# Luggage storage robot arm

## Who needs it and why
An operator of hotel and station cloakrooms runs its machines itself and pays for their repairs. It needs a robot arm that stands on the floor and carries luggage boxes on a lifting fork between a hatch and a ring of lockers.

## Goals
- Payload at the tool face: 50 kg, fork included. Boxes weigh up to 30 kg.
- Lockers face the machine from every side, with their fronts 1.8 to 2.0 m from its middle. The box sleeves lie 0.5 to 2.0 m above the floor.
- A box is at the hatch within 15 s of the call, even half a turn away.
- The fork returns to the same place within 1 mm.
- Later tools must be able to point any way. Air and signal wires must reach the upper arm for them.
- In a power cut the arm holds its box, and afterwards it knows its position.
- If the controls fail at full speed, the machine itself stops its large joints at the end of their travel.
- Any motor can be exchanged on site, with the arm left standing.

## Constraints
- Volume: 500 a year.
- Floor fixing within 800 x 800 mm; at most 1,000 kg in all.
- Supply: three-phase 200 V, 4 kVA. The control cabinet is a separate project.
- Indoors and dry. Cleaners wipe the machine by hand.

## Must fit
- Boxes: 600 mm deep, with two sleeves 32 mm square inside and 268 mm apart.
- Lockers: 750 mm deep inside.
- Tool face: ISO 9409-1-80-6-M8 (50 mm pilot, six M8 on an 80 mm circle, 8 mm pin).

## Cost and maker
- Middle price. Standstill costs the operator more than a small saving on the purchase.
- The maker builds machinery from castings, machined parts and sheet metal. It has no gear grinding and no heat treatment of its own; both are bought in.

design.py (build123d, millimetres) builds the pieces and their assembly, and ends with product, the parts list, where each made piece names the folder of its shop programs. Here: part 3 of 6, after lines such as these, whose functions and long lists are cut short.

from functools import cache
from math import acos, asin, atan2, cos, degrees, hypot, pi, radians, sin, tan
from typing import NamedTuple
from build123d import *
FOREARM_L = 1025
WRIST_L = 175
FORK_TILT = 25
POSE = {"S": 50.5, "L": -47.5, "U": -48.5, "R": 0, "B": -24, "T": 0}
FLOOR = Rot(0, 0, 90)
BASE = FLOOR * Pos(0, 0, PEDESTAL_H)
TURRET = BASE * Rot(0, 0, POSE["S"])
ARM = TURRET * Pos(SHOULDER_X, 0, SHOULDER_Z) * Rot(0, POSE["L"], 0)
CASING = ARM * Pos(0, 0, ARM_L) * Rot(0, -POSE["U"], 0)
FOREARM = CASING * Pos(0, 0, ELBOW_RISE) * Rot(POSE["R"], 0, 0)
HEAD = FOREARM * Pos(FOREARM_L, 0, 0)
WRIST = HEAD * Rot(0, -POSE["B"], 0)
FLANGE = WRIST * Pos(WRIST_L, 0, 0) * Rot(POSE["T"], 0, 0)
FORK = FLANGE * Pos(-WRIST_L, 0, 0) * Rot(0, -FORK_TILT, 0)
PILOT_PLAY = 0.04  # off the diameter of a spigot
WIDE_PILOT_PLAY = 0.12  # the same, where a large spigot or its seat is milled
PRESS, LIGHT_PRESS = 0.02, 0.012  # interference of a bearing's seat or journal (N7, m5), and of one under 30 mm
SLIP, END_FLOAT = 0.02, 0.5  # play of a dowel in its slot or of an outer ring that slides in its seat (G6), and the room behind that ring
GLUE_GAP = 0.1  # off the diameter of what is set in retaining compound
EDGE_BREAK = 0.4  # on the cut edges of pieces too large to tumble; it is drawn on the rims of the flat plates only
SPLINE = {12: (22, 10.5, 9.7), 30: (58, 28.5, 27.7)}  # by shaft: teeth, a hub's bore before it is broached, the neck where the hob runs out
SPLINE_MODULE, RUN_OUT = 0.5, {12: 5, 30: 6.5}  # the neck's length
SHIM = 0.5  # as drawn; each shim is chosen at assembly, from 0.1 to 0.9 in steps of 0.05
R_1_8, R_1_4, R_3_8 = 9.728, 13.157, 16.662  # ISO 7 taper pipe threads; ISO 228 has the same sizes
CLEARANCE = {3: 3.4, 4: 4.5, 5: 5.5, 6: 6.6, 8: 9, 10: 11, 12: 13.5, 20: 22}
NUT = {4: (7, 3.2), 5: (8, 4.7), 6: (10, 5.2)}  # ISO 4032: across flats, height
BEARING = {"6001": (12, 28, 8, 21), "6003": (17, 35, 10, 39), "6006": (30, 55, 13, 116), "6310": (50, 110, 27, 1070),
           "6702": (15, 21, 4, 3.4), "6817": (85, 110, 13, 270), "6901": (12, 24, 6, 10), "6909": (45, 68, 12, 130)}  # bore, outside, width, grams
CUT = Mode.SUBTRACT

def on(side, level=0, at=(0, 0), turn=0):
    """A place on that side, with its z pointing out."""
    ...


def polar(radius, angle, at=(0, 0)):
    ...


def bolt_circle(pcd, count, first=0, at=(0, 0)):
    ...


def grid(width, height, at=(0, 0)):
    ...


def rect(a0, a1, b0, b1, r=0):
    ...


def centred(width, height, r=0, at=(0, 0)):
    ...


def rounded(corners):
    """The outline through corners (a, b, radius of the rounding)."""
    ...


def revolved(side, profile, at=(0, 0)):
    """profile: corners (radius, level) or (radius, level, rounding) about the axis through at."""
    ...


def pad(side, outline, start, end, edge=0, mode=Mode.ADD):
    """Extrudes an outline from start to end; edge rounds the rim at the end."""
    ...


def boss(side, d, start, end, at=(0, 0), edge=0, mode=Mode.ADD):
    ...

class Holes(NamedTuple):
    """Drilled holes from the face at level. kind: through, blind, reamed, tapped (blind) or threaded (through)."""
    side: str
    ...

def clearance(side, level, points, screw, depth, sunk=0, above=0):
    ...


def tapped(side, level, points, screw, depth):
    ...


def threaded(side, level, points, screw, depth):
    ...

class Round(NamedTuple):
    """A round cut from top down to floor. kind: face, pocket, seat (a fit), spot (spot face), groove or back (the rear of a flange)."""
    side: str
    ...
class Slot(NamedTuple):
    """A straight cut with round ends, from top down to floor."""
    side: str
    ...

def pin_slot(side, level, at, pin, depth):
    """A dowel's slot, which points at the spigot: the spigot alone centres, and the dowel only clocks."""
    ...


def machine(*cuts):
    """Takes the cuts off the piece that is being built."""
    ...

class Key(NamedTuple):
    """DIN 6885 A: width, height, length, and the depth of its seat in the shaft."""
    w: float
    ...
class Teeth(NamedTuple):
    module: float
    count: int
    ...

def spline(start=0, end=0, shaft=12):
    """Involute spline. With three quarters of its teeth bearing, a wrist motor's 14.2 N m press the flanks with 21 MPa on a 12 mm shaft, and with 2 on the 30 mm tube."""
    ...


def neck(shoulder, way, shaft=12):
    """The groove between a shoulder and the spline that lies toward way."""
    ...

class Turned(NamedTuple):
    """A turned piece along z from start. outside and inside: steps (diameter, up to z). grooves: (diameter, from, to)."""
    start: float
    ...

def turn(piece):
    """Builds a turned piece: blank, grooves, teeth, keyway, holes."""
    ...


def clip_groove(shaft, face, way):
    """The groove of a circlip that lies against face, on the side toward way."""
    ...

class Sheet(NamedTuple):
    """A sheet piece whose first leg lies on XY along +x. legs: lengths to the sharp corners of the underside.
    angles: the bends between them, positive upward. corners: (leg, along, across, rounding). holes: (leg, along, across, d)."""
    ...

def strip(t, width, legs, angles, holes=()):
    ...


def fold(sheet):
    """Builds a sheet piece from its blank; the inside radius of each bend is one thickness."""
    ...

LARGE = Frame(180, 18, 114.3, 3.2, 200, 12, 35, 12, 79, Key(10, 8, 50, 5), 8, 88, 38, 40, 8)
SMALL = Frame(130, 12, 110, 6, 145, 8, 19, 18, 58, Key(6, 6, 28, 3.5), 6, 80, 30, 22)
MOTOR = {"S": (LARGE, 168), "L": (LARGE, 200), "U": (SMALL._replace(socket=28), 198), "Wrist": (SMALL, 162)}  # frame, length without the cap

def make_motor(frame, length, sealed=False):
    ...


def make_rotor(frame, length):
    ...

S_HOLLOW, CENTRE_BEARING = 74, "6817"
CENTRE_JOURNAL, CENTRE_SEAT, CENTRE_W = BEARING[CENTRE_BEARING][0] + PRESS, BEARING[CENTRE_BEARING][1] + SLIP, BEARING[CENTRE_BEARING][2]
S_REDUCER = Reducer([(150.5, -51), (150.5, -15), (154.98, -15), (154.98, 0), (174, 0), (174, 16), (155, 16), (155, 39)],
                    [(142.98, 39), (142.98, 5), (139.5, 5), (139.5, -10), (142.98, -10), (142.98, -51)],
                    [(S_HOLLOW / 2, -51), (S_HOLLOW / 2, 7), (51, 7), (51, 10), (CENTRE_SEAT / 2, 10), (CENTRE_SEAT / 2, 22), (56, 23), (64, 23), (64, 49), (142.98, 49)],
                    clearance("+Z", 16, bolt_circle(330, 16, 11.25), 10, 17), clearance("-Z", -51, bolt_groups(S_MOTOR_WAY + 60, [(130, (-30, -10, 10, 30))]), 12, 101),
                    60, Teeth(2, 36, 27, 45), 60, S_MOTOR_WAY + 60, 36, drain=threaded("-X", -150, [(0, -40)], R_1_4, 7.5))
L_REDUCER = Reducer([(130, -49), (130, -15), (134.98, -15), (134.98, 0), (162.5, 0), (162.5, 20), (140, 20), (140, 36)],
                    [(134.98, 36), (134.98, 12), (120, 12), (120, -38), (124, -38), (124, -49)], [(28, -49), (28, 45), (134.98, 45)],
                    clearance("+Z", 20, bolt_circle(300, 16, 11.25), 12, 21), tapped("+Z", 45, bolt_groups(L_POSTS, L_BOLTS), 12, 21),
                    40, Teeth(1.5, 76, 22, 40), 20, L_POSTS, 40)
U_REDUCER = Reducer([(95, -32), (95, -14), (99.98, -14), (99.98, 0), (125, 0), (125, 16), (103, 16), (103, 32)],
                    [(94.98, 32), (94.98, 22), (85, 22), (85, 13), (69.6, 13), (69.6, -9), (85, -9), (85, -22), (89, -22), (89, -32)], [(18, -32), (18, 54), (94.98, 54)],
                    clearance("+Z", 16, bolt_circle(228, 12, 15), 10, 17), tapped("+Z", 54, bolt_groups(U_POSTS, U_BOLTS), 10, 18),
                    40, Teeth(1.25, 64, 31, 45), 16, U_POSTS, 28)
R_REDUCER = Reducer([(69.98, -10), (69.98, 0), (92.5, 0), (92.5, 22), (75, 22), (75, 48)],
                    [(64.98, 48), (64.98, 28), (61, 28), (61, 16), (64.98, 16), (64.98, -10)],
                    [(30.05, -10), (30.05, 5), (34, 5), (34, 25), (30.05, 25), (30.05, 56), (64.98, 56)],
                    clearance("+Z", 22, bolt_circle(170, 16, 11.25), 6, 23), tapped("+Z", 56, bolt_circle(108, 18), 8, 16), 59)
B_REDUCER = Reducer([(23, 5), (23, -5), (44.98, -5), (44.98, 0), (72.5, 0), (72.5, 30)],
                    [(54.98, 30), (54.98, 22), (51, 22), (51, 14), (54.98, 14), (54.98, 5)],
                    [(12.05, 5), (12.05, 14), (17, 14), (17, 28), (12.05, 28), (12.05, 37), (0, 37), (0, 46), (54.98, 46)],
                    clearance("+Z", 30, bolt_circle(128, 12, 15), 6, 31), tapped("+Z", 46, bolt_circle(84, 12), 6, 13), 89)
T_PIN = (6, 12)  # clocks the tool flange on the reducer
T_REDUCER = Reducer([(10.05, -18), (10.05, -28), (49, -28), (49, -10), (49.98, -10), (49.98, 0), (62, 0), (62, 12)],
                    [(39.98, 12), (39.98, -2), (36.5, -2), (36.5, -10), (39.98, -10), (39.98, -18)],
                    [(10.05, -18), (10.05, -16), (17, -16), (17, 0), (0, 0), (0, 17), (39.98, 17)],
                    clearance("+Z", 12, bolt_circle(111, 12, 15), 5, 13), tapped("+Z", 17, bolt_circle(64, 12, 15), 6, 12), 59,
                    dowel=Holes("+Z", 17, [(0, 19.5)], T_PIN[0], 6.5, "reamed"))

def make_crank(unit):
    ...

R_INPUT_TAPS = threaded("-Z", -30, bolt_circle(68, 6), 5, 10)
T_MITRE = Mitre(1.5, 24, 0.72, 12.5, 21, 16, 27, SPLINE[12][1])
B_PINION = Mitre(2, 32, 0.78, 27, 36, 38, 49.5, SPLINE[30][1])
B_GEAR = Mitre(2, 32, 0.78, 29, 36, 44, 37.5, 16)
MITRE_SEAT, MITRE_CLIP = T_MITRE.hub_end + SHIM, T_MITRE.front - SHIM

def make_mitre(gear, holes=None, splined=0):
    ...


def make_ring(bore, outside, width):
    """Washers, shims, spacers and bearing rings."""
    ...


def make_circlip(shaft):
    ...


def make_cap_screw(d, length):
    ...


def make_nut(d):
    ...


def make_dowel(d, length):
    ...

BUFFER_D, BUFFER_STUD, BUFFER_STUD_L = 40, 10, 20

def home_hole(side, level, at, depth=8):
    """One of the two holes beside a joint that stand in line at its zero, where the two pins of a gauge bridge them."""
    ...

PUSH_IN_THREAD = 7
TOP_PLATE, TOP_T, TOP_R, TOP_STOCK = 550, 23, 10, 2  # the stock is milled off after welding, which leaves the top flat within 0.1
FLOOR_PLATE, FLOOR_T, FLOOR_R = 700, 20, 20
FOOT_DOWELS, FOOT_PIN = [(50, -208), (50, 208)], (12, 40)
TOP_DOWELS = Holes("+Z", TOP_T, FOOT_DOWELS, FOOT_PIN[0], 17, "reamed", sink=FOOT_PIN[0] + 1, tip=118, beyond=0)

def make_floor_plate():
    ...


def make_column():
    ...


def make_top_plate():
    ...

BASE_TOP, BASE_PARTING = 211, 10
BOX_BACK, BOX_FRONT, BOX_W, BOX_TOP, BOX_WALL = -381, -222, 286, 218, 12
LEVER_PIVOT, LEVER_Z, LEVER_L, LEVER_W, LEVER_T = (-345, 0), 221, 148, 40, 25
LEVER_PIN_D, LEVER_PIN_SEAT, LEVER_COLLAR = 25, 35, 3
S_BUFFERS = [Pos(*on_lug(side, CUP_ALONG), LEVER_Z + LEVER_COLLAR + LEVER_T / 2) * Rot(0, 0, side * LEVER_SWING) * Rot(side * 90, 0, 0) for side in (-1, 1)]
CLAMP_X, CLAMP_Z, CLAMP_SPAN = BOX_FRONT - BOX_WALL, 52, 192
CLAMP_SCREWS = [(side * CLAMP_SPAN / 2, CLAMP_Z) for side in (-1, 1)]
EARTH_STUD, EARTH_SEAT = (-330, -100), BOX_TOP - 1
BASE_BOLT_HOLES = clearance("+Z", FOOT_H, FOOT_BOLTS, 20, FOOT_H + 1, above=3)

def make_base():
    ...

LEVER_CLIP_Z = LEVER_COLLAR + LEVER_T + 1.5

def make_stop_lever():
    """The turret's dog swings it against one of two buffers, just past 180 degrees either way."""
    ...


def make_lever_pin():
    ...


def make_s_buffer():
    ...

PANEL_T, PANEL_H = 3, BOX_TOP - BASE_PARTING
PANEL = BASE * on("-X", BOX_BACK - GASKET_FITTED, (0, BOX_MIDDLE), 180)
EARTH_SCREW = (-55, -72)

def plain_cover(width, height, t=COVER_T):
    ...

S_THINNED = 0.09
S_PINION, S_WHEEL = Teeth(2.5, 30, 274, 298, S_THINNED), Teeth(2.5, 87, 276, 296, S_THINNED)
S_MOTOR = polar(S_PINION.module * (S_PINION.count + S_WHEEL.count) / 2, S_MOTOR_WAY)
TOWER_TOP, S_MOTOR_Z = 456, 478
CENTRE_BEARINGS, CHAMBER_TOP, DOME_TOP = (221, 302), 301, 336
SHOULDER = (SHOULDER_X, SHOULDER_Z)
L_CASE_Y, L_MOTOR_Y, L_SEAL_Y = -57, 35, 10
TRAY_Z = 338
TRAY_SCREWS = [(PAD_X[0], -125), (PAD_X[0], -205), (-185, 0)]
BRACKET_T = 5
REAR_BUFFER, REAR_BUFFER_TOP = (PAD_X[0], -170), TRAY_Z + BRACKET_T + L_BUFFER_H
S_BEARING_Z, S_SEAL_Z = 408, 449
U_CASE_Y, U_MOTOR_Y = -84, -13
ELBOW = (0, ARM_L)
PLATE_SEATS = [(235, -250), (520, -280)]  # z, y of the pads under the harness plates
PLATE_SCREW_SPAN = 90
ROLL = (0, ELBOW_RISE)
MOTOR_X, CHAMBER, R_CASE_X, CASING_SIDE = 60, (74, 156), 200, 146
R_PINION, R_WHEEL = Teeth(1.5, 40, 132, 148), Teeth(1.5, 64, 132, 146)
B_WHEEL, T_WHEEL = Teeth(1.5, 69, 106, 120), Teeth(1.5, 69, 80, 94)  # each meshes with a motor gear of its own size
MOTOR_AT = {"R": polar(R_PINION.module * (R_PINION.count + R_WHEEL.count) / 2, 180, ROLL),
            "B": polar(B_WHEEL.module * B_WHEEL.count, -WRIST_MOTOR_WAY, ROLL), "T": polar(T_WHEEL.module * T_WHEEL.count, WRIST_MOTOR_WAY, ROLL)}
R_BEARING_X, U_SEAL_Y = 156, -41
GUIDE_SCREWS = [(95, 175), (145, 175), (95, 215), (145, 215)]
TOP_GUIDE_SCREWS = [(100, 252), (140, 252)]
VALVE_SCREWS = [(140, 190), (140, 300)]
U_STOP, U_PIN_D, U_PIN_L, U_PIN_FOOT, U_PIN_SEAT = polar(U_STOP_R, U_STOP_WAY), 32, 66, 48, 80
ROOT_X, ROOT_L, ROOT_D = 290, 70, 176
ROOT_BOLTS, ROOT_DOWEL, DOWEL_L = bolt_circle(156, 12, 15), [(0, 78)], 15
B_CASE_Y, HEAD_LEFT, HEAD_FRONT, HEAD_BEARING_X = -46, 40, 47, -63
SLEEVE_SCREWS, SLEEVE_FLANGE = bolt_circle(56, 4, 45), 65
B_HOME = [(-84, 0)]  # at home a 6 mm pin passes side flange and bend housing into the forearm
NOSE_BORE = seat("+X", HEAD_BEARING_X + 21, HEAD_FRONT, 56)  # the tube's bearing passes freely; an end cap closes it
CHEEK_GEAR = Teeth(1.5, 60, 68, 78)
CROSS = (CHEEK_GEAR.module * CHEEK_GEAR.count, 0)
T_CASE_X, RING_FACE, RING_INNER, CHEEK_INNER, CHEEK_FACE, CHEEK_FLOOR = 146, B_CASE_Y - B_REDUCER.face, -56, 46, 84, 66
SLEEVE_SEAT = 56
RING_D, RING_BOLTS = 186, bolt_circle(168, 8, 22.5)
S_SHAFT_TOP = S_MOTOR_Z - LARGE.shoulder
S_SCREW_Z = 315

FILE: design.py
S_INPUT = Turned(S_PINION.start, [(S_PINION.tip, S_PINION.end), (60, S_BEARING_Z), (50 + PRESS, S_SHAFT_TOP)], [(15, S_SCREW_Z), (9, 394), (LARGE.shaft, S_SHAFT_TOP)],
                 [clip_groove(50, S_BEARING_Z + BEARING["6310"][2], 1)], (50 + PRESS, LARGE.shaft), [S_PINION], (LARGE.key, LARGE.shaft, 398, S_SHAFT_TOP), relief=(42, 395, 401))
CENTRE_PINION = Teeth(S_REDUCER.spur.module, S_REDUCER.pinion, 237, 257, S_THINNED)
WHEEL_SEAT, WHEEL_SHRINK, WHEEL_KEY, WHEEL_KEY_Z = 96, 0.06, Key(8, 7, 18, 4), 286.5  # a low key, for the hollow shaft
CENTRE_GEAR = Turned(CENTRE_BEARINGS[0], [(CENTRE_JOURNAL, CENTRE_BEARINGS[0] + CENTRE_W), (92, CENTRE_PINION.start), (CENTRE_PINION.tip, CENTRE_PINION.end), (106, S_WHEEL.start),
                                          (WHEEL_SEAT + WHEEL_SHRINK, S_WHEEL.end + 3), (92, CENTRE_BEARINGS[1]), (CENTRE_JOURNAL, CENTRE_BEARINGS[1] + CENTRE_W)],
                     [(S_HOLLOW + 3, CENTRE_BEARINGS[1] + CENTRE_W)], ground=(CENTRE_JOURNAL, WHEEL_SEAT + WHEEL_SHRINK), teeth=[CENTRE_PINION], cuts=[WHEEL_KEY.seat(WHEEL_SEAT, WHEEL_KEY_Z)])
CENTRE_WHEEL = Turned(S_WHEEL.start, [(S_WHEEL.tip, S_WHEEL.end)], [(WHEEL_SEAT, S_WHEEL.end)], ground=(WHEEL_SEAT,), teeth=[S_WHEEL], keyway=(WHEEL_KEY, WHEEL_SEAT, S_WHEEL.start, S_WHEEL.end))
O_RING_Z, CABLE_TUBE_TOP = 327, 342
# The bushes leave 65 of the tube's bore. The finished loom is threaded from below, largest plug first: a 48 mm plug passes beside a 16 mm lead.
CABLE_TUBE = Turned(160, [(S_HOLLOW - GLUE_GAP, CENTRE_BEARINGS[0] - 3), (S_HOLLOW + 4, CENTRE_BEARINGS[0] - 1), (S_HOLLOW, CABLE_TUBE_TOP)], [(S_HOLLOW - 6, CABLE_TUBE_TOP)],
                    [(S_HOLLOW - 3, O_RING_Z - 1.4, O_RING_Z + 1.4)])

# Motor gears: on L and U, z = 0 is the motor's flange.
L_PINION = Teeth(L_REDUCER.spur.module, L_REDUCER.pinion, 112, 132)
L_SCREW_Z = 123
L_INPUT = Turned(LARGE.shoulder, [(50, 92), (L_PINION.tip, L_PINION.end)], [(LARGE.shaft, 84), (9, L_SCREW_Z), (15, L_PINION.end)],
                 [(25, 92, L_PINION.start)], (50, LARGE.shaft), [L_PINION], (LARGE.key, LARGE.shaft, LARGE.shoulder, 80), relief=(42, 77, 83))
U_PINION = Teeth(U_REDUCER.spur.module, U_REDUCER.pinion, 100, 118)
U_SCREW_Z = 111
U_INPUT = Turned(SMALL.shoulder, [(30, 70), (U_PINION.tip, U_PINION.end)], [(SMALL.shaft, 62), (6.6, U_SCREW_Z), (11, U_PINION.end)],
                 [(16.5, 70, U_PINION.start)], (30, SMALL.shaft), [U_PINION], (SMALL.key, SMALL.shaft, SMALL.shoulder, 59), relief=(25, 57, 61))
R_SCREW_X = 156
R_INPUT = Turned(MOTOR_X + SMALL.shoulder, [(32, R_PINION.start), (R_PINION.tip, R_PINION.end), (22, R_BEARING_X), (17 + LIGHT_PRESS, R_BEARING_X + 14)],
                 [(SMALL.shaft, 122), (6.6, R_SCREW_X), (11, R_BEARING_X + 14)], [clip_groove(17, R_BEARING_X + 10, 1)], (17 + LIGHT_PRESS, SMALL.shaft), [R_PINION],
                 (SMALL.key, SMALL.shaft, MOTOR_X + SMALL.shoulder, 119), relief=(25, 117, 121))
# One gear serves the B and T motors, fitted either way round.
MOTOR_GEAR_L = 42
MOTOR_GEAR = Turned(0, [(B_WHEEL.tip, 16), (32, MOTOR_GEAR_L)], [(SMALL.shaft, MOTOR_GEAR_L)], ground=(SMALL.shaft,),
                    teeth=[Teeth(B_WHEEL.module, B_WHEEL.count, 0, 16)], keyway=(SMALL.key, SMALL.shaft, 0, MOTOR_GEAR_L))
R_WHEEL_SCREWS = clearance("-Z", R_WHEEL.start, R_INPUT_TAPS.points, 5, 39)
R_GEAR = Turned(R_WHEEL.start, [(R_WHEEL.tip, R_WHEEL.end), (82, 170)], [(55 - PRESS, R_WHEEL.start + 13), (44, 166), (50, 170)], ground=(55 - PRESS, 50), teeth=[R_WHEEL], cuts=[R_WHEEL_SCREWS])
TUBE_FLOAT = 0.7  # either way in its rear bearing, for tolerances and the warm forearm's growth
B_HUB_END = R_WHEEL.start - TUBE_FLOAT
B_SPUR = Turned(B_WHEEL.start, [(B_WHEEL.tip, B_WHEEL.end), (44, R_WHEEL.start - 2), (38, B_HUB_END)], [(SPLINE[30][1], B_HUB_END)], ground=(B_WHEEL.tip,), teeth=[B_WHEEL], splined=30)
TUBE_ENDS = (101, FOREARM_L - T_MITRE.back - 1)
T_HUB_END = TUBE_ENDS[0] - 1
T_SPUR = Turned(T_WHEEL.start, [(T_WHEEL.tip, T_WHEEL.end), (26, T_HUB_END)], [(SPLINE[12][1], T_HUB_END)], ground=(T_WHEEL.tip,), teeth=[T_WHEEL], splined=12)
# The shaft's two bearings lie against these shoulders in the tube, and the mitre gear and the T wheel's spacer shut them in; the front one takes the gear's thrust.
SHAFT_SHOULDERS = (TUBE_ENDS[0] + 6, FOREARM_L - MITRE_SEAT - 6)
SHAFT_NOSE = 3  # of a shaft beyond its gear, for the circlip
MITRE_NOSE = MITRE_CLIP - SHAFT_NOSE
MITRE_SPLINE = T_MITRE.hub_end - RUN_OUT[12]
# A sealed ball bearing, greased for life, steadies the shaft halfway. It sits between two snap rings, and goes in and comes out with the shaft.
# A rubber ring bonded on it is squeezed by a sixth: that takes up the tolerance of the drawn tube's bore and keeps the outer ring from creeping.
# Shaft and tube together then whirl at 5,700 rpm; they run at 3,750 at most.
STEADY_Z, TUBE_BORE, STEADY_RING_D = 550, 22, 22.2
SHAFT_D, STEADY_D, STEADY_W, _ = BEARING["6702"]
STEADY_GROOVES = [clip_groove(SHAFT_D, STEADY_Z, -1), clip_groove(SHAFT_D, STEADY_Z + STEADY_W, 1)]
ROLL_FACE = R_CASE_X + R_REDUCER.face
ROLL_WEB = ROLL_FACE + 12
# The roll seal runs at up to 6.8 m/s on a hardened, plunge-ground sleeve. The sleeve's seat is turned in one cut with the rear journal.
ROLL_SEAL, WEAR_SLEEVE_L = (35, 52, 7), 17
TUBE_CLIPS = [(B_WHEEL.start, -1), (FOREARM_L - B_PINION.front + SHIM, 1), (R_WHEEL.start + 13 + TUBE_FLOAT, 1)]  # face, way
DRIVE_TUBE = Turned(TUBE_ENDS[0], [(30, ROLL_FACE), (30 + 2 * PRESS, ROLL_FACE + WEAR_SLEEVE_L), (32, FOREARM_L + HEAD_BEARING_X), (30, TUBE_ENDS[1])],
                    [(24 - LIGHT_PRESS, SHAFT_SHOULDERS[0]), (TUBE_BORE, SHAFT_SHOULDERS[1]), (24 - LIGHT_PRESS, TUBE_ENDS[1])],
                    [*(clip_groove(30, *clip) for clip in TUBE_CLIPS), neck(B_HUB_END, -1, 30), neck(FOREARM_L - B_PINION.hub_end, 1, 30)],
                    teeth=[spline(TUBE_ENDS[0], B_HUB_END - RUN_OUT[30], 30), spline(FOREARM_L - B_PINION.hub_end + RUN_OUT[30], TUBE_ENDS[1], 30)],
                    narrow=SHAFT_SHOULDERS, flared=(ROLL_FACE,))
DRIVE_SHAFT = Turned(T_WHEEL.start - SHAFT_NOSE, [(12, SHAFT_SHOULDERS[0] + END_FLOAT), (SHAFT_D, SHAFT_SHOULDERS[1]), (12, FOREARM_L - MITRE_NOSE)],
                     grooves=[clip_groove(12, T_WHEEL.start, -1), clip_groove(12, FOREARM_L - MITRE_CLIP, 1), neck(T_HUB_END, -1), neck(FOREARM_L - T_MITRE.hub_end, 1), *STEADY_GROOVES],
                     teeth=[spline(T_WHEEL.start - SHAFT_NOSE, T_HUB_END - RUN_OUT[12]), spline(FOREARM_L - MITRE_SPLINE, FOREARM_L - MITRE_NOSE)])

ROLL_DOWEL = Holes("+Z", ROOT_X, ROOT_DOWEL, 6, 8.5, "blind", tip=118)
ROLL_SCREWS = clearance("+Z", ROLL_WEB, R_REDUCER.output_holes.points, 8, 13)
ROLL_FLANGE = Turned(232, [(184, ROOT_X)], [(156, ROLL_FACE - 4), (130, ROLL_FACE), (ROLL_SEAL[0] + 6, ROLL_WEB - ROLL_SEAL[2]), (ROLL_SEAL[1], ROLL_WEB), (130, ROOT_X)],
                     cuts=[ROLL_SCREWS, tapped("+Z", ROOT_X, ROOT_BOLTS, 8, 17), Holes("+Y", 92, [(0, 244)], 6, 8, "reamed"), ROLL_DOWEL])

SLEEVE_ENDS, SUPPORT_Y = (MITRE_SEAT, 66.5), 54.5
CHEEK_HUB = SLEEVE_ENDS[1] - RUN_OUT[12]  # where a cheek gear's hub meets its bearing
BEND_SEAL = (48, 68, 7)  # keeps the cheek's grease in at the trunnion: shaft, outside, width

SLEEVE_BORE = [(28 - LIGHT_PRESS, SLEEVE_ENDS[0] + 8), (22, CHEEK_HUB - 8), (28 - LIGHT_PRESS, SLEEVE_ENDS[1])]
TRUNNION = Turned(SLEEVE_ENDS[0], [(42 - PILOT_PLAY, HEAD_LEFT), (SLEEVE_FLANGE, HEAD_LEFT + 3), (BEND_SEAL[0], SUPPORT_Y), (45 + PRESS, SLEEVE_ENDS[1])], SLEEVE_BORE,
                  cuts=[clearance("+Z", HEAD_LEFT + 3, SLEEVE_SCREWS, 4, 4)])
SLEEVE = Turned(SLEEVE_ENDS[0], [(42 - PILOT_PLAY, SLEEVE_SEAT), (SLEEVE_FLANGE, SLEEVE_SEAT + 5), (40, SLEEVE_ENDS[1])], SLEEVE_BORE, cuts=[clearance("+Z", SLEEVE_SEAT + 5, SLEEVE_SCREWS, 4, 6)])
CROSS_SHAFT = Turned(MITRE_NOSE, [(12, CHEEK_GEAR.end + SHAFT_NOSE)], grooves=[clip_groove(12, MITRE_CLIP, -1), clip_groove(12, CHEEK_GEAR.end, 1), neck(CHEEK_HUB, 1), neck(T_MITRE.hub_end, -1)],
                     teeth=[spline(MITRE_NOSE, MITRE_SPLINE), spline(SLEEVE_ENDS[1], CHEEK_GEAR.end + SHAFT_NOSE)])
CHEEK_SPUR = Turned(CHEEK_HUB, [(17, CHEEK_GEAR.start), (CHEEK_GEAR.tip, CHEEK_GEAR.end)], [(SPLINE[12][1], CHEEK_GEAR.end)], ground=(CHEEK_GEAR.tip,), teeth=[CHEEK_GEAR], splined=12)
T_APEX = CROSS[0] - T_CASE_X
T_INPUT = Turned(T_APEX + MITRE_NOSE, [(12, T_APEX + MITRE_SEAT), (20, -15.95), (33, -0.05)], grooves=[clip_groove(12, T_APEX + MITRE_CLIP, -1), neck(T_APEX + T_MITRE.hub_end, -1)],
                 teeth=[spline(T_APEX + MITRE_NOSE, T_APEX + MITRE_SPLINE)])

SIDE_RING_SCREWS = clearance("+Z", 12, RING_BOLTS, 6, 13, sunk=6.5)
SIDE_HUB_SCREWS = clearance("+Z", 15, B_REDUCER.output_holes.points, 6, 16, sunk=6.5)
SIDE_FLANGE = Turned(-3, [(150 - WIDE_PILOT_PLAY, 0), (RING_D, 12), (108, 15)], [(110, 0), (20, 15)], cuts=[SIDE_RING_SCREWS, SIDE_HUB_SCREWS, clearance("+Z", 12, B_HOME, 6, 13)])
TOOL_PCD, TOOL_PIN = 80, (8, 16)  # ISO 9409-1-80-6-M8: pilot 50 H7, and a pin hole 8 H7 on the pitch circle
TOOL_BOLTS, TOOL_DOWEL = bolt_circle(TOOL_PCD, 6), [(0, TOOL_PCD / 2)]
TOOL_FLANGE_SCREWS = clearance("+Z", 0, T_REDUCER.output_holes.points, 6, 13, sunk=6.5)  # twelve at 13 kN hold 750 N m by friction; the T drive's peak is 586
FLANGE_HOME = home_hole("-Y", -50, (0, -6), 6)
TOOL_FLANGE = Turned(-14, [(100, 0)], [(80, -12), (26, -6), (50, 0)],
                     cuts=[TOOL_FLANGE_SCREWS, threaded("+Z", 0, TOOL_BOLTS, 8, 15), Holes("+Z", 0, TOOL_DOWEL, TOOL_PIN[0], TOOL_PIN[1] / 2, "reamed"),
                           pin_slot("+Z", -6, *T_REDUCER.dowel.points, T_PIN[0], 6.5), FLANGE_HOME])


def make_s_input_gear():
    with BuildPart() as gear:
        turn(S_INPUT)
    return gear.part


def make_centre_gear():
    with BuildPart() as gear:
        turn(CENTRE_GEAR)
    return gear.part


def make_centre_wheel():
    with BuildPart() as wheel:
        turn(CENTRE_WHEEL)
    return wheel.part


def make_cable_tube():
    with BuildPart() as tube:
        turn(CABLE_TUBE)
    return tube.part


def make_l_input_gear():
    with BuildPart() as gear:
        turn(L_INPUT)
    return gear.part


def make_u_input_gear():
    with BuildPart() as gear:
        turn(U_INPUT)
    return gear.part


def make_r_input_gear():
    with BuildPart() as gear:
        turn(R_INPUT)
    return gear.part


def make_motor_gear():
    with BuildPart() as gear:
        turn(MOTOR_GEAR)
    return gear.part


def make_r_wheel():
    with BuildPart() as wheel:
        turn(R_GEAR)
    return wheel.part


def make_b_wheel():
    with BuildPart() as wheel:
        turn(B_SPUR)
    return wheel.part


def make_t_wheel():
    with BuildPart() as wheel:
        turn(T_SPUR)
    return wheel.part


def make_drive_tube():
    with BuildPart() as tube:
        turn(DRIVE_TUBE)
    return tube.part


def make_wear_sleeve():
    with BuildPart() as sleeve:
        turn(Turned(0, [(ROLL_SEAL[0], WEAR_SLEEVE_L)], [(30, WEAR_SLEEVE_L)]))
    return sleeve.part


def make_drive_shaft():
    with BuildPart() as shaft:
        turn(DRIVE_SHAFT)
    return shaft.part


def make_steady_ring():
    with BuildPart() as ring:
        boss("Z", STEADY_RING_D, 0, STEADY_W)
        chamfer(ring.edges().filter_by(GeomType.CIRCLE), 0.3)
        boss("Z", STEADY_D + 2 * SLIP, 0, STEADY_W, mode=CUT)
    return ring.part


def make_roll_flange():
    with BuildPart() as flange:
        turn(ROLL_FLANGE)
    return flange.part


def make_trunnion():
    with BuildPart() as trunnion:
        turn(TRUNNION)
    return trunnion.part


def make_bearing_sleeve():
    with BuildPart() as sleeve:
        turn(SLEEVE)
    return sleeve.part


def make_cross_shaft():
    with BuildPart() as shaft:
        turn(CROSS_SHAFT)
    return shaft.part


def make_cheek_gear():
    with BuildPart() as gear:
        turn(CHEEK_SPUR)
    return gear.part


def make_side_flange():
    with BuildPart() as flange:
        turn(SIDE_FLANGE)
    return flange.part


def make_tool_flange():
    with BuildPart() as flange:
        turn(TOOL_FLANGE)
    return flange.part


def make_o_ring():
    with BuildPart() as ring:
        Torus(CABLE_TUBE.grooves[0][0] / 2 + 1, 1)
    return ring.part


def make_end_cap():
    with BuildPart() as cap:
        boss("Z", NOSE_BORE.d, -8, 0)
        boss("Z", NOSE_BORE.d - 5, -8, -2, mode=CUT)
    return cap.part


# ================================================================ fork (level; the wrist's centre is the origin)
MOUNT_T, MOUNT_W, MOUNT_SPAN = 20, 188, (-48, 70)
MOUNT_OUTLINE = rect(-MOUNT_W / 2, MOUNT_W / 2, *MOUNT_SPAN, 3)
GUSSET_T = 12
GUSSET_Y = MOUNT_W / 2 - GUSSET_T / 2
GUSSET_SCREWS = (-20, 50)  # up the mounting plate
CONDUIT_SCREWS = [(38, 58), (68, 58)]
MOUNT_BOLTS = clearance("+Z", MOUNT_T, TOOL_BOLTS, 8, MOUNT_T + 1, sunk=9)
MOUNT_SCREWS = clearance("-Z", 0, [(side * GUSSET_Y, z) for side in (-1, 1) for z in GUSSET_SCREWS], 6, MOUNT_T + 1)
MOUNT_CUTS = [Round("-Z", 0, -5, 260, kind="seat", island=50 - PILOT_PLAY), MOUNT_SCREWS, pin_slot("-Z", 0, *TOOL_DOWEL, TOOL_PIN[0], 9), MOUNT_BOLTS, tapped("+Z", MOUNT_T, CONDUIT_SCREWS, 5, 10)]
FORK_REAR, FORK_FRONT, FORK_W, FORK_FLOOR, FORK_T = 158, 325, 344, -150, 12
BLOCK_W, BLOCK_H = 76, 60
TINE, TINE_WALL, TINE_R, TINE_L, TINE_TOP = 25, 3, 4, 810, 47
TINE_Y = (FORK_W - BLOCK_W) / 2
FORK_L = FORK_FRONT - FORK_REAR
TINE_START, TINE_SCREWS = 22, (52, 145)  # from the fork's rear
BLOCK_SCREWS = [(x, y) for x in (30, FORK_L - 16) for y in (-26, 26)]
GUSSET_FEET = (50, 140)
SENSOR_LEAD = (14, 9)  # where the lead passes block and gusset, from the rear and the floor
JUNCTION_AT, JUNCTION_SIZE = (27, 0), (50, 140, 21)
JUNCTION_SCREWS = [(JUNCTION_AT[0], -55), (JUNCTION_AT[0], 55)]
FORK_OUTLINE = rect(0, FORK_L, -FORK_W / 2, FORK_W / 2, 3)
FORK_SCREWS = Holes("-Z", 0, [*((x, side * TINE_Y + y) for side in (-1, 1) for x, y in BLOCK_SCREWS), *((x, side * GUSSET_Y) for side in (-1, 1) for x in GUSSET_FEET), *JUNCTION_SCREWS],
                    CLEARANCE[6], FORK_T + 1, sink=13.44)


def on_mount(up):
    """A point of the mounting plate's front face, from the fork's rear and floor."""
    x, z = polar(up, 90 - FORK_TILT, polar(WRIST_L + MOUNT_T, -FORK_TILT))
    return x - FORK_REAR, z - FORK_FLOOR


GUSSET_OUTLINE = rounded([(0, 0, 0), (FORK_L, 0, 0), (FORK_L, BLOCK_H + 12, 6), (108, on_mount(MOUNT_SPAN[1])[1], 10), (*on_mount(MOUNT_SPAN[1]), 0), (*on_mount(-44), 0)])
GUSSET_LEAD = Holes("+Z", GUSSET_T, [SENSOR_LEAD], 8, GUSSET_T + 1)
GUSSET_FOOT_TAPS = tapped("-Y", 0, [(x, GUSSET_T / 2) for x in GUSSET_FEET], 6, 15)
GUSSET_BACK_TAP = tapped("+Z", 0, [(0, 0)], 6, 12)
GUSSET_BACK_PLACES = [Pos(*on_mount(up), GUSSET_T / 2) * Rot(0, 0, -FORK_TILT) * on("-X") for up in GUSSET_SCREWS]
BLOCK_OUTLINE = rect(0, FORK_L, -BLOCK_W / 2, BLOCK_W / 2)
END_PLATE = plain_cover(BLOCK_W - 4, BLOCK_H - 4, 2)
END_SCREWS = grid(BLOCK_W - 14, BLOCK_H - 14, (0, BLOCK_H / 2))
BLOCK_CUTS = [Slot("-Z", TINE_TOP, 0, (-15, 0), (FORK_L + 15, 0), TINE + 0.6), tapped("-Z", 0, BLOCK_SCREWS, 6, 15),
              threaded("-Z", TINE_TOP, [(x, 0) for x in TINE_SCREWS], 6, BLOCK_H - TINE_TOP + 1), tapped("-X", 0, END_SCREWS, 3, 7), Holes("+Y", BLOCK_W / 2, [SENSOR_LEAD], 8, BLOCK_W + 1)]
TINE_HOLES = clearance("-Z", -TINE / 2, [(x - TINE_START, 0) for x in TINE_SCREWS], 6, TINE + 1)
# The lifted sleeve drops behind a nose on each tine, which keeps the box from sliding off in a hard stop. It leaves 4 of the sleeve's 7 mm of play for entry
BOX_DEPTH, TINE_NOSE_GAP = 600, 4
TINE_NOSE_X, TINE_NOSE_L, TINE_NOSE_W, TINE_NOSE_H = FORK_L - TINE_START + BOX_DEPTH + TINE_NOSE_GAP, 22, 14, 3
TINE_NOSE_OUTLINE = [(0, 0, 0), (TINE_NOSE_L, 0, 0), (TINE_NOSE_L, 1, 0), (TINE_NOSE_L / 2, TINE_NOSE_H, 0), (0, TINE_NOSE_H, 0)]  # square toward the box, sloped in front
# A core in the root of each tine takes the screws' clamp and stiffens it; the sensor's lead lies in its groove
CORE, CORE_L, CORE_EDGE, CORE_GROOVE = TINE - 2 * TINE_WALL - 0.4, 230, 1.5, 4
CORE_OUTLINE = rect(0, CORE_L, -CORE / 2, CORE / 2, 3)
CORE_SLOT = Slot("+Z", CORE / 2 - CORE_GROOVE, CORE / 2, (-5, 0), (CORE_L + 5, 0), CORE_GROOVE)
CORE_HOLES = clearance("+Y", CORE / 2, TINE_HOLES.points, 6, CORE + 1)
TIP_L, TIP_SPIGOT, TIP_LEAD, SENSOR_D, SENSOR_L = 12, 16, 3, 8, 30
TIP_BORE = Holes("+Z", TIP_L, [(0, 0)], SENSOR_D + 0.1, TIP_L + TIP_SPIGOT + 1)
TIP_OUTLINE, TIP_SPIGOT_OUTLINE = centred(TINE, TINE, TINE_R), centred(CORE, CORE, 2)
TIP_SCREW = Holes("-Z", -TINE / 2, [(TINE_L - TIP_SPIGOT / 2, 0)], CLEARANCE[4], TINE_WALL + 1, sink=8.96)  # tip and sensor come off as one
TIP_TAP = threaded("-Y", -CORE / 2, [(0, -TIP_SPIGOT / 2)], 4, 6)
JUNCTION_TAPS = tapped("-Z", 0, [(0, y) for _, y in JUNCTION_SCREWS], 6, 15)


def make_fork_mount():
    with BuildPart() as mount:
        pad("Z", MOUNT_OUTLINE, -5, MOUNT_T)
        machine(*MOUNT_CUTS)
    return mount.part


def make_fork_gusset():
    with BuildPart() as gusset:
        pad("Z", GUSSET_OUTLINE, 0, GUSSET_T)
        machine(GUSSET_LEAD, GUSSET_FOOT_TAPS)
        add([GUSSET_BACK_TAP.solids()[0].moved(place) for place in GUSSET_BACK_PLACES], mode=CUT)
    return gusset.part


def make_fork_plate():
    with BuildPart() as plate:
        pad("Z", FORK_OUTLINE, 0, FORK_T)
        chamfer(plate.faces().filter_by(Axis.Z).edges(), EDGE_BREAK)
        machine(FORK_SCREWS)
    return plate.part


def make_tine_block():
    with BuildPart() as block:
        pad("Z", BLOCK_OUTLINE, 0, BLOCK_H)
        machine(*BLOCK_CUTS)
    return block.part


def make_block_end_plate():
    with BuildPart() as plate:
        fold(END_PLATE)
    return plate.part


def make_tine():
    with BuildPart() as tine:
        with BuildSketch(Plane.YZ):
            RectangleRounded(TINE, TINE, TINE_R)
            RectangleRounded(TINE - 2 * TINE_WALL, TINE - 2 * TINE_WALL, TINE_R - TINE_WALL, mode=CUT)
        extrude(amount=TINE_L)
        machine(TINE_HOLES, TIP_SCREW)
    return tine.part


def make_tine_nose():
    with BuildPart() as nose:
        pad("Y", TINE_NOSE_OUTLINE, -TINE_NOSE_W / 2, TINE_NOSE_W / 2)
    return nose.part


def make_tine_core():
    with BuildPart() as core:
        pad("Z", CORE_OUTLINE, -CORE / 2, CORE / 2)
        chamfer(core.edges().group_by(Axis.Z)[0] + core.edges().group_by(Axis.Z)[-1], CORE_EDGE)
        machine(CORE_SLOT, CORE_HOLES)
    return core.part


def make_tine_tip():
    with BuildPart() as tip:
        pad("Z", TIP_OUTLINE, 0, TIP_L)
        chamfer(tip.edges().group_by(Axis.Z)[-1], TIP_LEAD)
        pad("Z", TIP_SPIGOT_OUTLINE, -TIP_SPIGOT, 0)
        machine(TIP_BORE, TIP_TAP)
    return tip.part


def make_sensor():
    with BuildPart() as sensor:
        boss("Z", SENSOR_D, -SENSOR_L, 0)
    return sensor.part


def make_junction_box():
    with BuildPart() as box:
        pad("Z", centred(*JUNCTION_SIZE[:2], 4), 0, JUNCTION_SIZE[2], edge=2)
        machine(JUNCTION_TAPS)
    return box.part


# ================================================================ harness brackets
WRAP_D, CONDUIT_D = 44, 24
SADDLE_SPAN, SADDLE_T, SADDLE_H = 76, 1.5, WRAP_D - 2  # it squeezes the wrap's padding
SADDLE = strip(SADDLE_T, 26, [22, SADDLE_H, 50, SADDLE_H, 22], [90, -90, -90, 90], [(0, 9, 0, CLEARANCE[5]), (4, 13, 0, CLEARANCE[5])])
PLATE_T, DIP, DIP_L = 3, 26, 34


def saddle_holes(leg, along, across, turned=False):
    return [(leg, along + s * turned, across + s * (not turned), CLEARANCE[5]) for s in (-SADDLE_SPAN / 2, SADDLE_SPAN / 2)]


def harness_plate(below, above, saddle, spare):
    """Lies along the lower arm, screwed down in a trough; spare holes take the ties of a user's lines."""
    holes = [(2, DIP_L / 2, s * PLATE_SCREW_SPAN / 2, CLEARANCE[6]) for s in (-1, 1)] + [(0, along, s * 64, 7) for along in spare for s in (-1, 1)]
    return strip(PLATE_T, 164, [below, DIP, DIP_L, DIP, above], [-45, 45, 45, -45], holes + saddle_holes(0, saddle, 0))


LOWER_PLATE, UPPER_PLATE = harness_plate(120, 16, 85, [34]), harness_plate(68, 68, 20, [24, 52])
# The tray starts under the upright and runs to the right; along is -y, across is x.
TRAY_START, TRAY_L = 45, 320
UPRIGHT_SCREWS = [(-108, -54), (-155, -54)]
TRAY = Sheet(BRACKET_T, [TRAY_L, 88], [90], [(0, 0, -205, 6), (0, 110, -205, 20), (0, 250, -150, 20), (1, 35, -150, 10), (1, 88, -105, 12), (1, 88, -60, 12), (1, 35, -40, 10), (0, 110, -40, 6), (0, 30, -128, 20), (0, 0, -128, 6)],
             [(0, TRAY_START - y, x, CLEARANCE[d]) for d, points in ((8, TRAY_SCREWS), (6, UPRIGHT_SCREWS), (BUFFER_STUD, [REAR_BUFFER])) for x, y in points] + saddle_holes(0, 259, -125, turned=True))
# The upright leads the harness straight back, beside the lower arm's sweep; along is y, across is -x.
UPRIGHT_Y, UPRIGHT_FOOT = -30, 34
UPRIGHT = Sheet(BRACKET_T, [UPRIGHT_FOOT, 168], [90], [(0, 0, 88, 4), (1, 30, 88, 10), (1, 168, 55, 6), (1, 168, 180, 6), (1, 30, 168, 10), (0, 0, 168, 4)],
                [(0, y - UPRIGHT_Y + UPRIGHT_FOOT, -x, CLEARANCE[6]) for x, y in UPRIGHT_SCREWS] + saddle_holes(1, 120, 130, turned=True))
# Stands across the base's neck, with a shelf that reaches into it; along is z, across is y. It keeps the twist of S and the harness's weight off the sockets
CLAMP_EAR, CLAMP_Y = 10, 30
CLAMP_BAR = Sheet(BRACKET_T, [32, 58], [-90],
                  [(0, 0, -CLAMP_SPAN / 2 - CLAMP_EAR, 6), (0, 2 * CLAMP_EAR, -CLAMP_SPAN / 2 - CLAMP_EAR, 6), (0, 2 * CLAMP_EAR, CLAMP_Y - 50, 3), (1, 58, CLAMP_Y - 50, 4),
                   (1, 58, CLAMP_Y + 50, 4), (0, 2 * CLAMP_EAR, CLAMP_Y + 50, 3), (0, 2 * CLAMP_EAR, CLAMP_SPAN / 2 + CLAMP_EAR, 6), (0, 0, CLAMP_SPAN / 2 + CLAMP_EAR, 6)],
                  [(0, CLAMP_EAR, y, CLEARANCE[6]) for y, _ in CLAMP_SCREWS] + saddle_holes(1, 44, CLAMP_Y))
# On the casing's right side; along is x, across is z. It holds the harness outside the lower arm, however far the elbow folds.
GUIDE_X, GUIDE_OUT = 80, 72
GUIDE = Sheet(BRACKET_T, [126, 218, 100], [GUIDE_OUT, -GUIDE_OUT],
              [(0, 0, 160, 5), (0, 76, 160, 10), (0, 106, 128, 8), (2, 24, 128, 6), (2, 46, 62, 6), (2, 104, 62, 6), (2, 104, 232, 6), (2, 68, 232, 6), (2, 36, 192, 6),
               (0, 106, 192, 8), (0, 76, 230, 10), (0, 0, 230, 5)],
              [(0, x - GUIDE_X, z, CLEARANCE[6]) for x, z in GUIDE_SCREWS] + saddle_holes(2, 56, 150, turned=True))
# Rises from the casing's right side; along is z, across is -x.
TOP_GUIDE_Z = 238
TOP_GUIDE = Sheet(BRACKET_T, [36, 56, 105], [-40, 40],
                  [(0, 0, -155, 5), (2, 40, -155, 8), (2, 40, -240, 10), (2, 25, -285, 4), (2, 57, -298, 6), (2, 96, -250, 20), (2, 105, -85, 6), (0, 0, -85, 5)],
                  [(0, z - TOP_GUIDE_Z, -x, CLEARANCE[6]) for x, z in TOP_GUIDE_SCREWS] + saddle_holes(2, 55, -115, turned=True))
# On the casing's left side; along is x, across is -z. The second leg stands out and carries the air service.
VALVE_X = 125
REGULATOR_Z, VALVE_Z, USER_BOX_Z, CONDUIT_Z = 215, 287, 157, 343
VALVE_UNITS = {"Air regulator": (REGULATOR_Z, 44, 40), "Solenoid valve": (VALVE_Z, 70, 26), "User box": (USER_BOX_Z, 44, 30)}  # height on the casing, length, depth
VALVE_BRACKET = Sheet(PLATE_T, [50, 70], [90], [(0, 0, -365, 5), (1, 70, -365, 5), (1, 70, -132, 5), (0, 0, -132, 5)],
                      [*((0, x - VALVE_X, -z, CLEARANCE[6]) for x, z in VALVE_SCREWS),
                       *((1, 44, -z + s * (length / 2 - 8), CLEARANCE[4]) for z, length, _ in VALVE_UNITS.values() for s in (-1, 1)), (1, 44, -CONDUIT_Z, 20.5)])
CONDUIT_BRACKET = strip(4, 48, [30, 46], [90 - FORK_TILT], [(0, 10, x - 53, CLEARANCE[5]) for x, _ in CONDUIT_SCREWS] + [(1, 27, 0, 20.5)])


def make_saddle():
    with BuildPart() as saddle:
        fold(SADDLE)
    return saddle.part


def make_lower_harness_plate():
    with BuildPart() as plate:
        fold(LOWER_PLATE)
    return plate.part


def make_upper_harness_plate():
    with BuildPart() as plate:
        fold(UPPER_PLATE)
    return plate.part


def make_harness_tray():
    with BuildPart() as tray:
        fold(TRAY)
    return tray.part


def make_harness_upright():
    with BuildPart() as upright:
        fold(UPRIGHT)
    return upright.part


def make_clamp_bar():
    with BuildPart() as bar:
        fold(CLAMP_BAR)
    return bar.part


def make_tube_bush():
    """Lines a mouth of the cable tube, and rounds it."""
    r = CABLE_TUBE.inside[0][0] / 2
    with BuildPart() as bush:
        add(revolved("Z", [(r - 1.5, -12), (r - 0.5, -12), (r + 0.02, -11), (r + 0.02, 0), (r + 6, 0), (r + 6, 6, 1), (r - 1.5, 6, 5.5)]))
    return bush.part


def make_elbow_guide():
    with BuildPart() as guide:
        fold(GUIDE)
    return guide.part


def make_top_guide():
    with BuildPart() as guide:
        fold(TOP_GUIDE)
    return guide.part


def make_valve_bracket():
    with BuildPart() as bracket:
        fold(VALVE_BRACKET)
    return bracket.part


def make_conduit_bracket():
    with BuildPart() as bracket:
        fold(CONDUIT_BRACKET)
    return bracket.part


def unit_taps(name):
    length = VALVE_UNITS[name][1]
    return tapped("-Z", 0, [(0, s * (length / 2 - 8)) for s in (-1, 1)], 4, 9)


REGULATOR_INLET = tapped("+X", 50, [(0, VALVE_UNITS["Air regulator"][2] / 2)], R_1_4, PUSH_IN_THREAD + 3)
AIR_LINK, AIR_LINK_H = 6, 18  # the tube from regulator to valve, and the height of its push-in sockets


def make_air_regulator():
    _, length, depth = VALVE_UNITS["Air regulator"]
    with BuildPart() as regulator:
        pad("Z", centred(40, length, 4), 0, depth, edge=3)
        boss("X", 32, 20, REGULATOR_INLET.level, *REGULATOR_INLET.points, edge=3)  # inlet, with its filter
        boss("Z", 32, depth, depth + 8, edge=2)  # bonnet
        boss("Z", 27, depth + 8, depth + 26, edge=3)  # knob, with the gauge in its face
        machine(unit_taps("Air regulator"), REGULATOR_INLET, Holes("-Y", -length / 2, [(0, AIR_LINK_H)], AIR_LINK, 12, "blind"))
    return regulator.part


def make_solenoid_valve():
    _, length, depth = VALVE_UNITS["Solenoid valve"]
    with BuildPart() as valve:
        pad("Z", centred(34, length, 3), 0, depth, edge=2)
        pad("Z", centred(28, 36, 3, (0, 14)), depth, depth + 16, edge=2)  # coil
        machine(unit_taps("Solenoid valve"), Holes("+Y", length / 2, [(0, AIR_LINK_H)], AIR_LINK, 12, "blind"))
    return valve.part


def make_user_box():
    _, length, depth = VALVE_UNITS["User box"]
    with BuildPart() as box:
        pad("Z", centred(40, length, 4), 0, depth, edge=3)
        boss("Z", 24, depth, depth + 16, edge=3)
        machine(unit_taps("User box"))
    return box.part


CONDUIT_FITTING_L, CONDUIT_GLAND_L = 90, 32


def make_conduit_fitting(length):
    with BuildPart() as fitting:
        add(revolved("Z", [(7, -10), (10, -10), (10, 0), (17, 0), (17, 22, 2), (15, 26), (15, length, 2), (7, length)]))
    return fitting.part


# ================================================================ places
def meshed(place, count, mate, mate_count, bevel=False):
    """place, turned about its z until its teeth stand in the gaps of the mate's."""
    local = lambda own, other: own.inverse() * other * Pos(0, 0, 100 * bevel)
    own, other = (degrees(atan2(p.position.Y, p.position.X)) for p in (local(place, mate), local(mate, place)))
    tangent = lambda at, angle: along(at, (*polar(1, angle + 90), 0))
    same = 1 if Vector(tangent(place, own)).dot(Vector(tangent(mate, other))) > 0 else -1
    return place * Rot(0, 0, own - (0.5 + same * other * mate_count / 360) * 360 / count)


def where(frame, at=(0, 0, 0)):
    return tuple((frame * Pos(*at)).position)


def along(frame, way=(0, 0, 1)):
    return tuple((frame * Pos(*way)).position - frame.position)


def up(z):
    return Pos(0, 0, z)


FLIP = Rot(180, 0, 0)
CASE = {"S": BASE * up(BASE_TOP), "L": TURRET * on("-Y", L_CASE_Y, SHOULDER), "U": CASING * on("-Y", U_CASE_Y),
        "R": CASING * on("+X", R_CASE_X, ROLL), "B": HEAD * on("-Y", B_CASE_Y), "T": WRIST * on("+X", T_CASE_X)}
OUTPUT = {"S": TURRET * up(BASE_TOP), "L": ARM * on("-Y", L_CASE_Y), "U": ARM * on("-Y", U_CASE_Y, ELBOW),
          "R": FOREARM * on("+X", R_CASE_X), "B": WRIST * on("-Y", B_CASE_Y), "T": FLANGE * on("+X", T_CASE_X - WRIST_L)}
REDUCER = {"S": S_REDUCER, "L": L_REDUCER, "U": U_REDUCER, "R": R_REDUCER, "B": B_REDUCER, "T": T_REDUCER}
STATOR = {"S": TURRET * on("-Z", S_MOTOR_Z, S_MOTOR, -90) * Rot(0, 0, 180), "L": TURRET * on("-Y", L_MOTOR_Y, SHOULDER, 180), "U": CASING * on("-Y", U_MOTOR_Y, turn=90),
          "R": CASING * on("+X", MOTOR_X, MOTOR_AT["R"]), "B": CASING * on("+X", MOTOR_X, MOTOR_AT["B"], -90), "T": CASING * on("+X", MOTOR_X, MOTOR_AT["T"], -90)}
MOTOR_OF = {axis: MOTOR.get(axis, MOTOR["Wrist"]) for axis in POSE}

CENTRE = TURRET
S_GEAR = meshed(TURRET * Pos(*S_MOTOR), S_PINION.count, CENTRE, S_WHEEL.count)
R_SHAFT = CASING * on("+X", 0, ROLL)
B_SHAFT = CASE["B"]
B_BEVEL = HEAD * on("-Y")
TUBE = meshed(HEAD * on("-X"), B_PINION.count, B_BEVEL, B_GEAR.count, True) * FLIP * up(-FOREARM_L)
SHAFT = TUBE  # the teeth of the two wheels stand in line, so that the B motor's gear slides past the T wheel
REAR_CROSS = meshed(HEAD * on("+Y"), T_MITRE.count, SHAFT * up(FOREARM_L) * FLIP, T_MITRE.count, True)
FRONT_CROSS = meshed(WRIST * on("+Y", 0, CROSS), CHEEK_GEAR.count, REAR_CROSS, CHEEK_GEAR.count)
T_BEVEL = meshed(WRIST * on("+X", CROSS[0]), T_MITRE.count, FRONT_CROSS, T_MITRE.count, True)

ROTOR = {"S": S_GEAR * up(S_MOTOR_Z) * FLIP, "L": STATOR["L"], "U": STATOR["U"], "R": meshed(STATOR["R"], R_PINION.count, R_SHAFT, R_WHEEL.count),
         "B": meshed(STATOR["B"], B_WHEEL.count, TUBE, B_WHEEL.count), "T": meshed(STATOR["T"], T_WHEEL.count, SHAFT, T_WHEEL.count)}
R_GEAR_AT = ROTOR["R"] * up(-MOTOR_X)
CRANKS = {axis: [meshed(OUTPUT[axis] * Pos(*at), REDUCER[axis].spur.count, driver, REDUCER[axis].pinion) for at in REDUCER[axis].cranks()]
          for axis, driver in (("S", CENTRE), ("L", ROTOR["L"]), ("U", ROTOR["U"]))}

OUTSIDE, INSIDE = PANEL * up(PANEL_T), PANEL * Rot(0, 180, 0)
inside = lambda at: INSIDE * Pos(-at[0], at[1])
LUGS = [stud * up(NUT[5][1]) for stud in (inside(EARTH_SCREW) * Rot(0, 0, 180), BASE * on("-Z", BOX_TOP - BOX_WALL, EARTH_STUD, -90))]
LEVER = BASE * Pos(*LEVER_PIVOT, LEVER_Z)
S_DRAIN = CASE["S"] * S_REDUCER.drain.seats()[0]
TRAY_AT = TURRET * Pos(0, TRAY_START, TRAY_Z) * Rot(0, 0, -90)
UPRIGHT_AT = TURRET * Pos(0, UPRIGHT_Y - UPRIGHT_FOOT, TRAY_Z + BRACKET_T) * Rot(0, 0, 90)
CLAMP_BAR_AT = BASE * on("-X", CLAMP_X, (0, CLAMP_Z - CLAMP_EAR), -90)
STOP_PIN_AT = CASING * on("-Y", U_CASE_Y, U_STOP)
PLATES_AT = [ARM * on("-Y", y, (0, z), 90) * plate.place(2, DIP_L / 2).inverse() for plate, (z, y) in zip((LOWER_PLATE, UPPER_PLATE), PLATE_SEATS)]
GUIDE_AT = CASING * on("-Y", -CASING_SIDE, (GUIDE_X, 0))
TOP_GUIDE_AT = CASING * on("-Y", -CASING_SIDE, (0, TOP_GUIDE_Z), 90)
VALVE_AT = CASING * on("+Y", CASING_SIDE, (VALVE_X, 0))
UNIT_AT = {name: VALVE_AT * VALVE_BRACKET.place(1, 44, -z, top=True) for name, (z, *_) in VALVE_UNITS.items()}
CONDUIT_START = VALVE_AT * VALVE_BRACKET.place(1, 44, -CONDUIT_Z) * FLIP
AIR_FITTING = UNIT_AT["Air regulator"] * REGULATOR_INLET.seats()[0]
MOUNT = FLANGE * on("+X")
DECK = FORK * Pos(FORK_REAR, 0, FORK_FLOOR)
BLOCKS = [DECK * Pos(0, side * TINE_Y) for side in (-1, 1)]
TINES = [block * Pos(TINE_START, 0, TINE_TOP - TINE / 2) for block in BLOCKS]
TIPS = [tine * on("+X", TINE_L) for tine in TINES]
END_PLATES = [block * on("-X", 0, (0, BLOCK_H / 2)) * Pos(-END_PLATE.legs[0] / 2, 0) for block in BLOCKS]
CONDUIT_AT = MOUNT * on("+Z", MOUNT_T, (53, CONDUIT_SCREWS[0][1] - 10), 90)
CONDUIT_END = CONDUIT_AT * CONDUIT_BRACKET.place(1, 27) * FLIP


def saddle_on(frame, sheet, top=True):
    """The middle of a saddle on the last two holes of a bracket; its x runs from screw to screw."""
    (leg, a0, c0, _), (_, a1, c1, _) = sheet.holes[-2:]
    return frame * sheet.place(leg, (a0 + a1) / 2, (c0 + c1) / 2, top) * Rot(0, 0, 90 * (a0 == a1)) * (Location() if top else FLIP)


SADDLES = {"turret": [saddle_on(UPRIGHT_AT, UPRIGHT, False), saddle_on(TRAY_AT, TRAY)], "lower arm": [saddle_on(PLATES_AT[0], LOWER_PLATE), saddle_on(PLATES_AT[1], UPPER_PLATE)],
           "casing": [saddle_on(GUIDE_AT, GUIDE, False), saddle_on(TOP_GUIDE_AT, TOP_GUIDE, False)], "base": [saddle_on(CLAMP_BAR_AT, CLAMP_BAR)]}

COPIES = {}  # piece: [(body, place), ...]
STANDARD = {}  # piece: its standard


def put(name, shape, body, *places):
    """Copies of a piece on one body."""
    COPIES.setdefault(name, []).extend((body, place) for place in places)
    return [place * shape for place in places]


def screws(name, d, length, body, frame, seats):
    STANDARD[name] = f"ISO4762 M{d}x{length}"
    return put(name, make_cap_screw(d, length), body, *(frame * s for s in seats))


def nuts(name, d, body, *places):
    STANDARD[name] = f"ISO4032 M{d}"
    return put(name, make_nut(d), body, *places)


def shims(apex, gear):
    """Behind a mitre gear, and under its circlip."""
    return apex * up(gear.hub_end), apex * up(gear.front - SHIM)


def seats(side, level, points):
    return [on(side, level, p) for p in points]


def sheet_seats(sheet, d, top=True):
    return [sheet.place(leg, a, c, top) * (Location() if top else FLIP) for leg, a, c, hole in sheet.holes if hole == CLEARANCE[d]]


SADDLE_MIDDLE = Pos(-SADDLE_SPAN / 2 - SADDLE.holes[0][1], 0)

if __name__ == "__main__":
    wrist_motor, wrist_rotor = make_motor(*MOTOR["Wrist"], sealed=True), make_rotor(*MOTOR["Wrist"])
    s_crank, l_crank, u_crank = make_crank(S_REDUCER), make_crank(L_REDUCER), make_crank(U_REDUCER)
    motor_gear, cross_shaft, cheek_gear, t_mitre, saddle = make_motor_gear(), make_cross_shaft(), make_cheek_gear(), make_mitre(T_MITRE, splined=12), make_saddle()
    assembly = Compound(children=[
        *put("Floor plate", make_floor_plate(), "base", FLOOR),  # Floor plate
        *put("Column", make_column(), "base", FLOOR * up(FLOOR_T)),  # Column
        *put("Top plate", make_top_plate(), "base", BASE * up(-TOP_T)),  # Top plate
        *put("Base", make_base(), "base", BASE),  # Base
        *put("Base washer", make_ring(21, 37, 3), "base", *(BASE * s for s in BASE_BOLT_HOLES.seats())),  # Base washer
        *screws("Base bolt", 20, 55, "base", BASE, BASE_BOLT_HOLES.seats(3)),  # Base bolt
        *put("Base dowel", make_dowel(*FOOT_PIN), "base", *(BASE * Pos(*p, -TOP_DOWELS.depth) for p in FOOT_DOWELS)),  # Base dowel
        *put("S buffer", make_s_buffer(), "base", *(BASE * place for place in S_BUFFERS)),  # S buffer
        *put("Lever pin", make_lever_pin(), "base", LEVER),  # Lever pin
        *put("Stop lever", make_stop_lever(), "stop lever", LEVER * up(LEVER_COLLAR)),  # Stop lever
        *put("Lever shim", make_ring(LEVER_PIN_D, 35, 1), "stop lever", LEVER * up(LEVER_COLLAR + LEVER_T)),  # Lever shim
        *put("Lever circlip", make_circlip(LEVER_PIN_D), "base", LEVER * up(LEVER_CLIP_Z)),  # Lever circlip
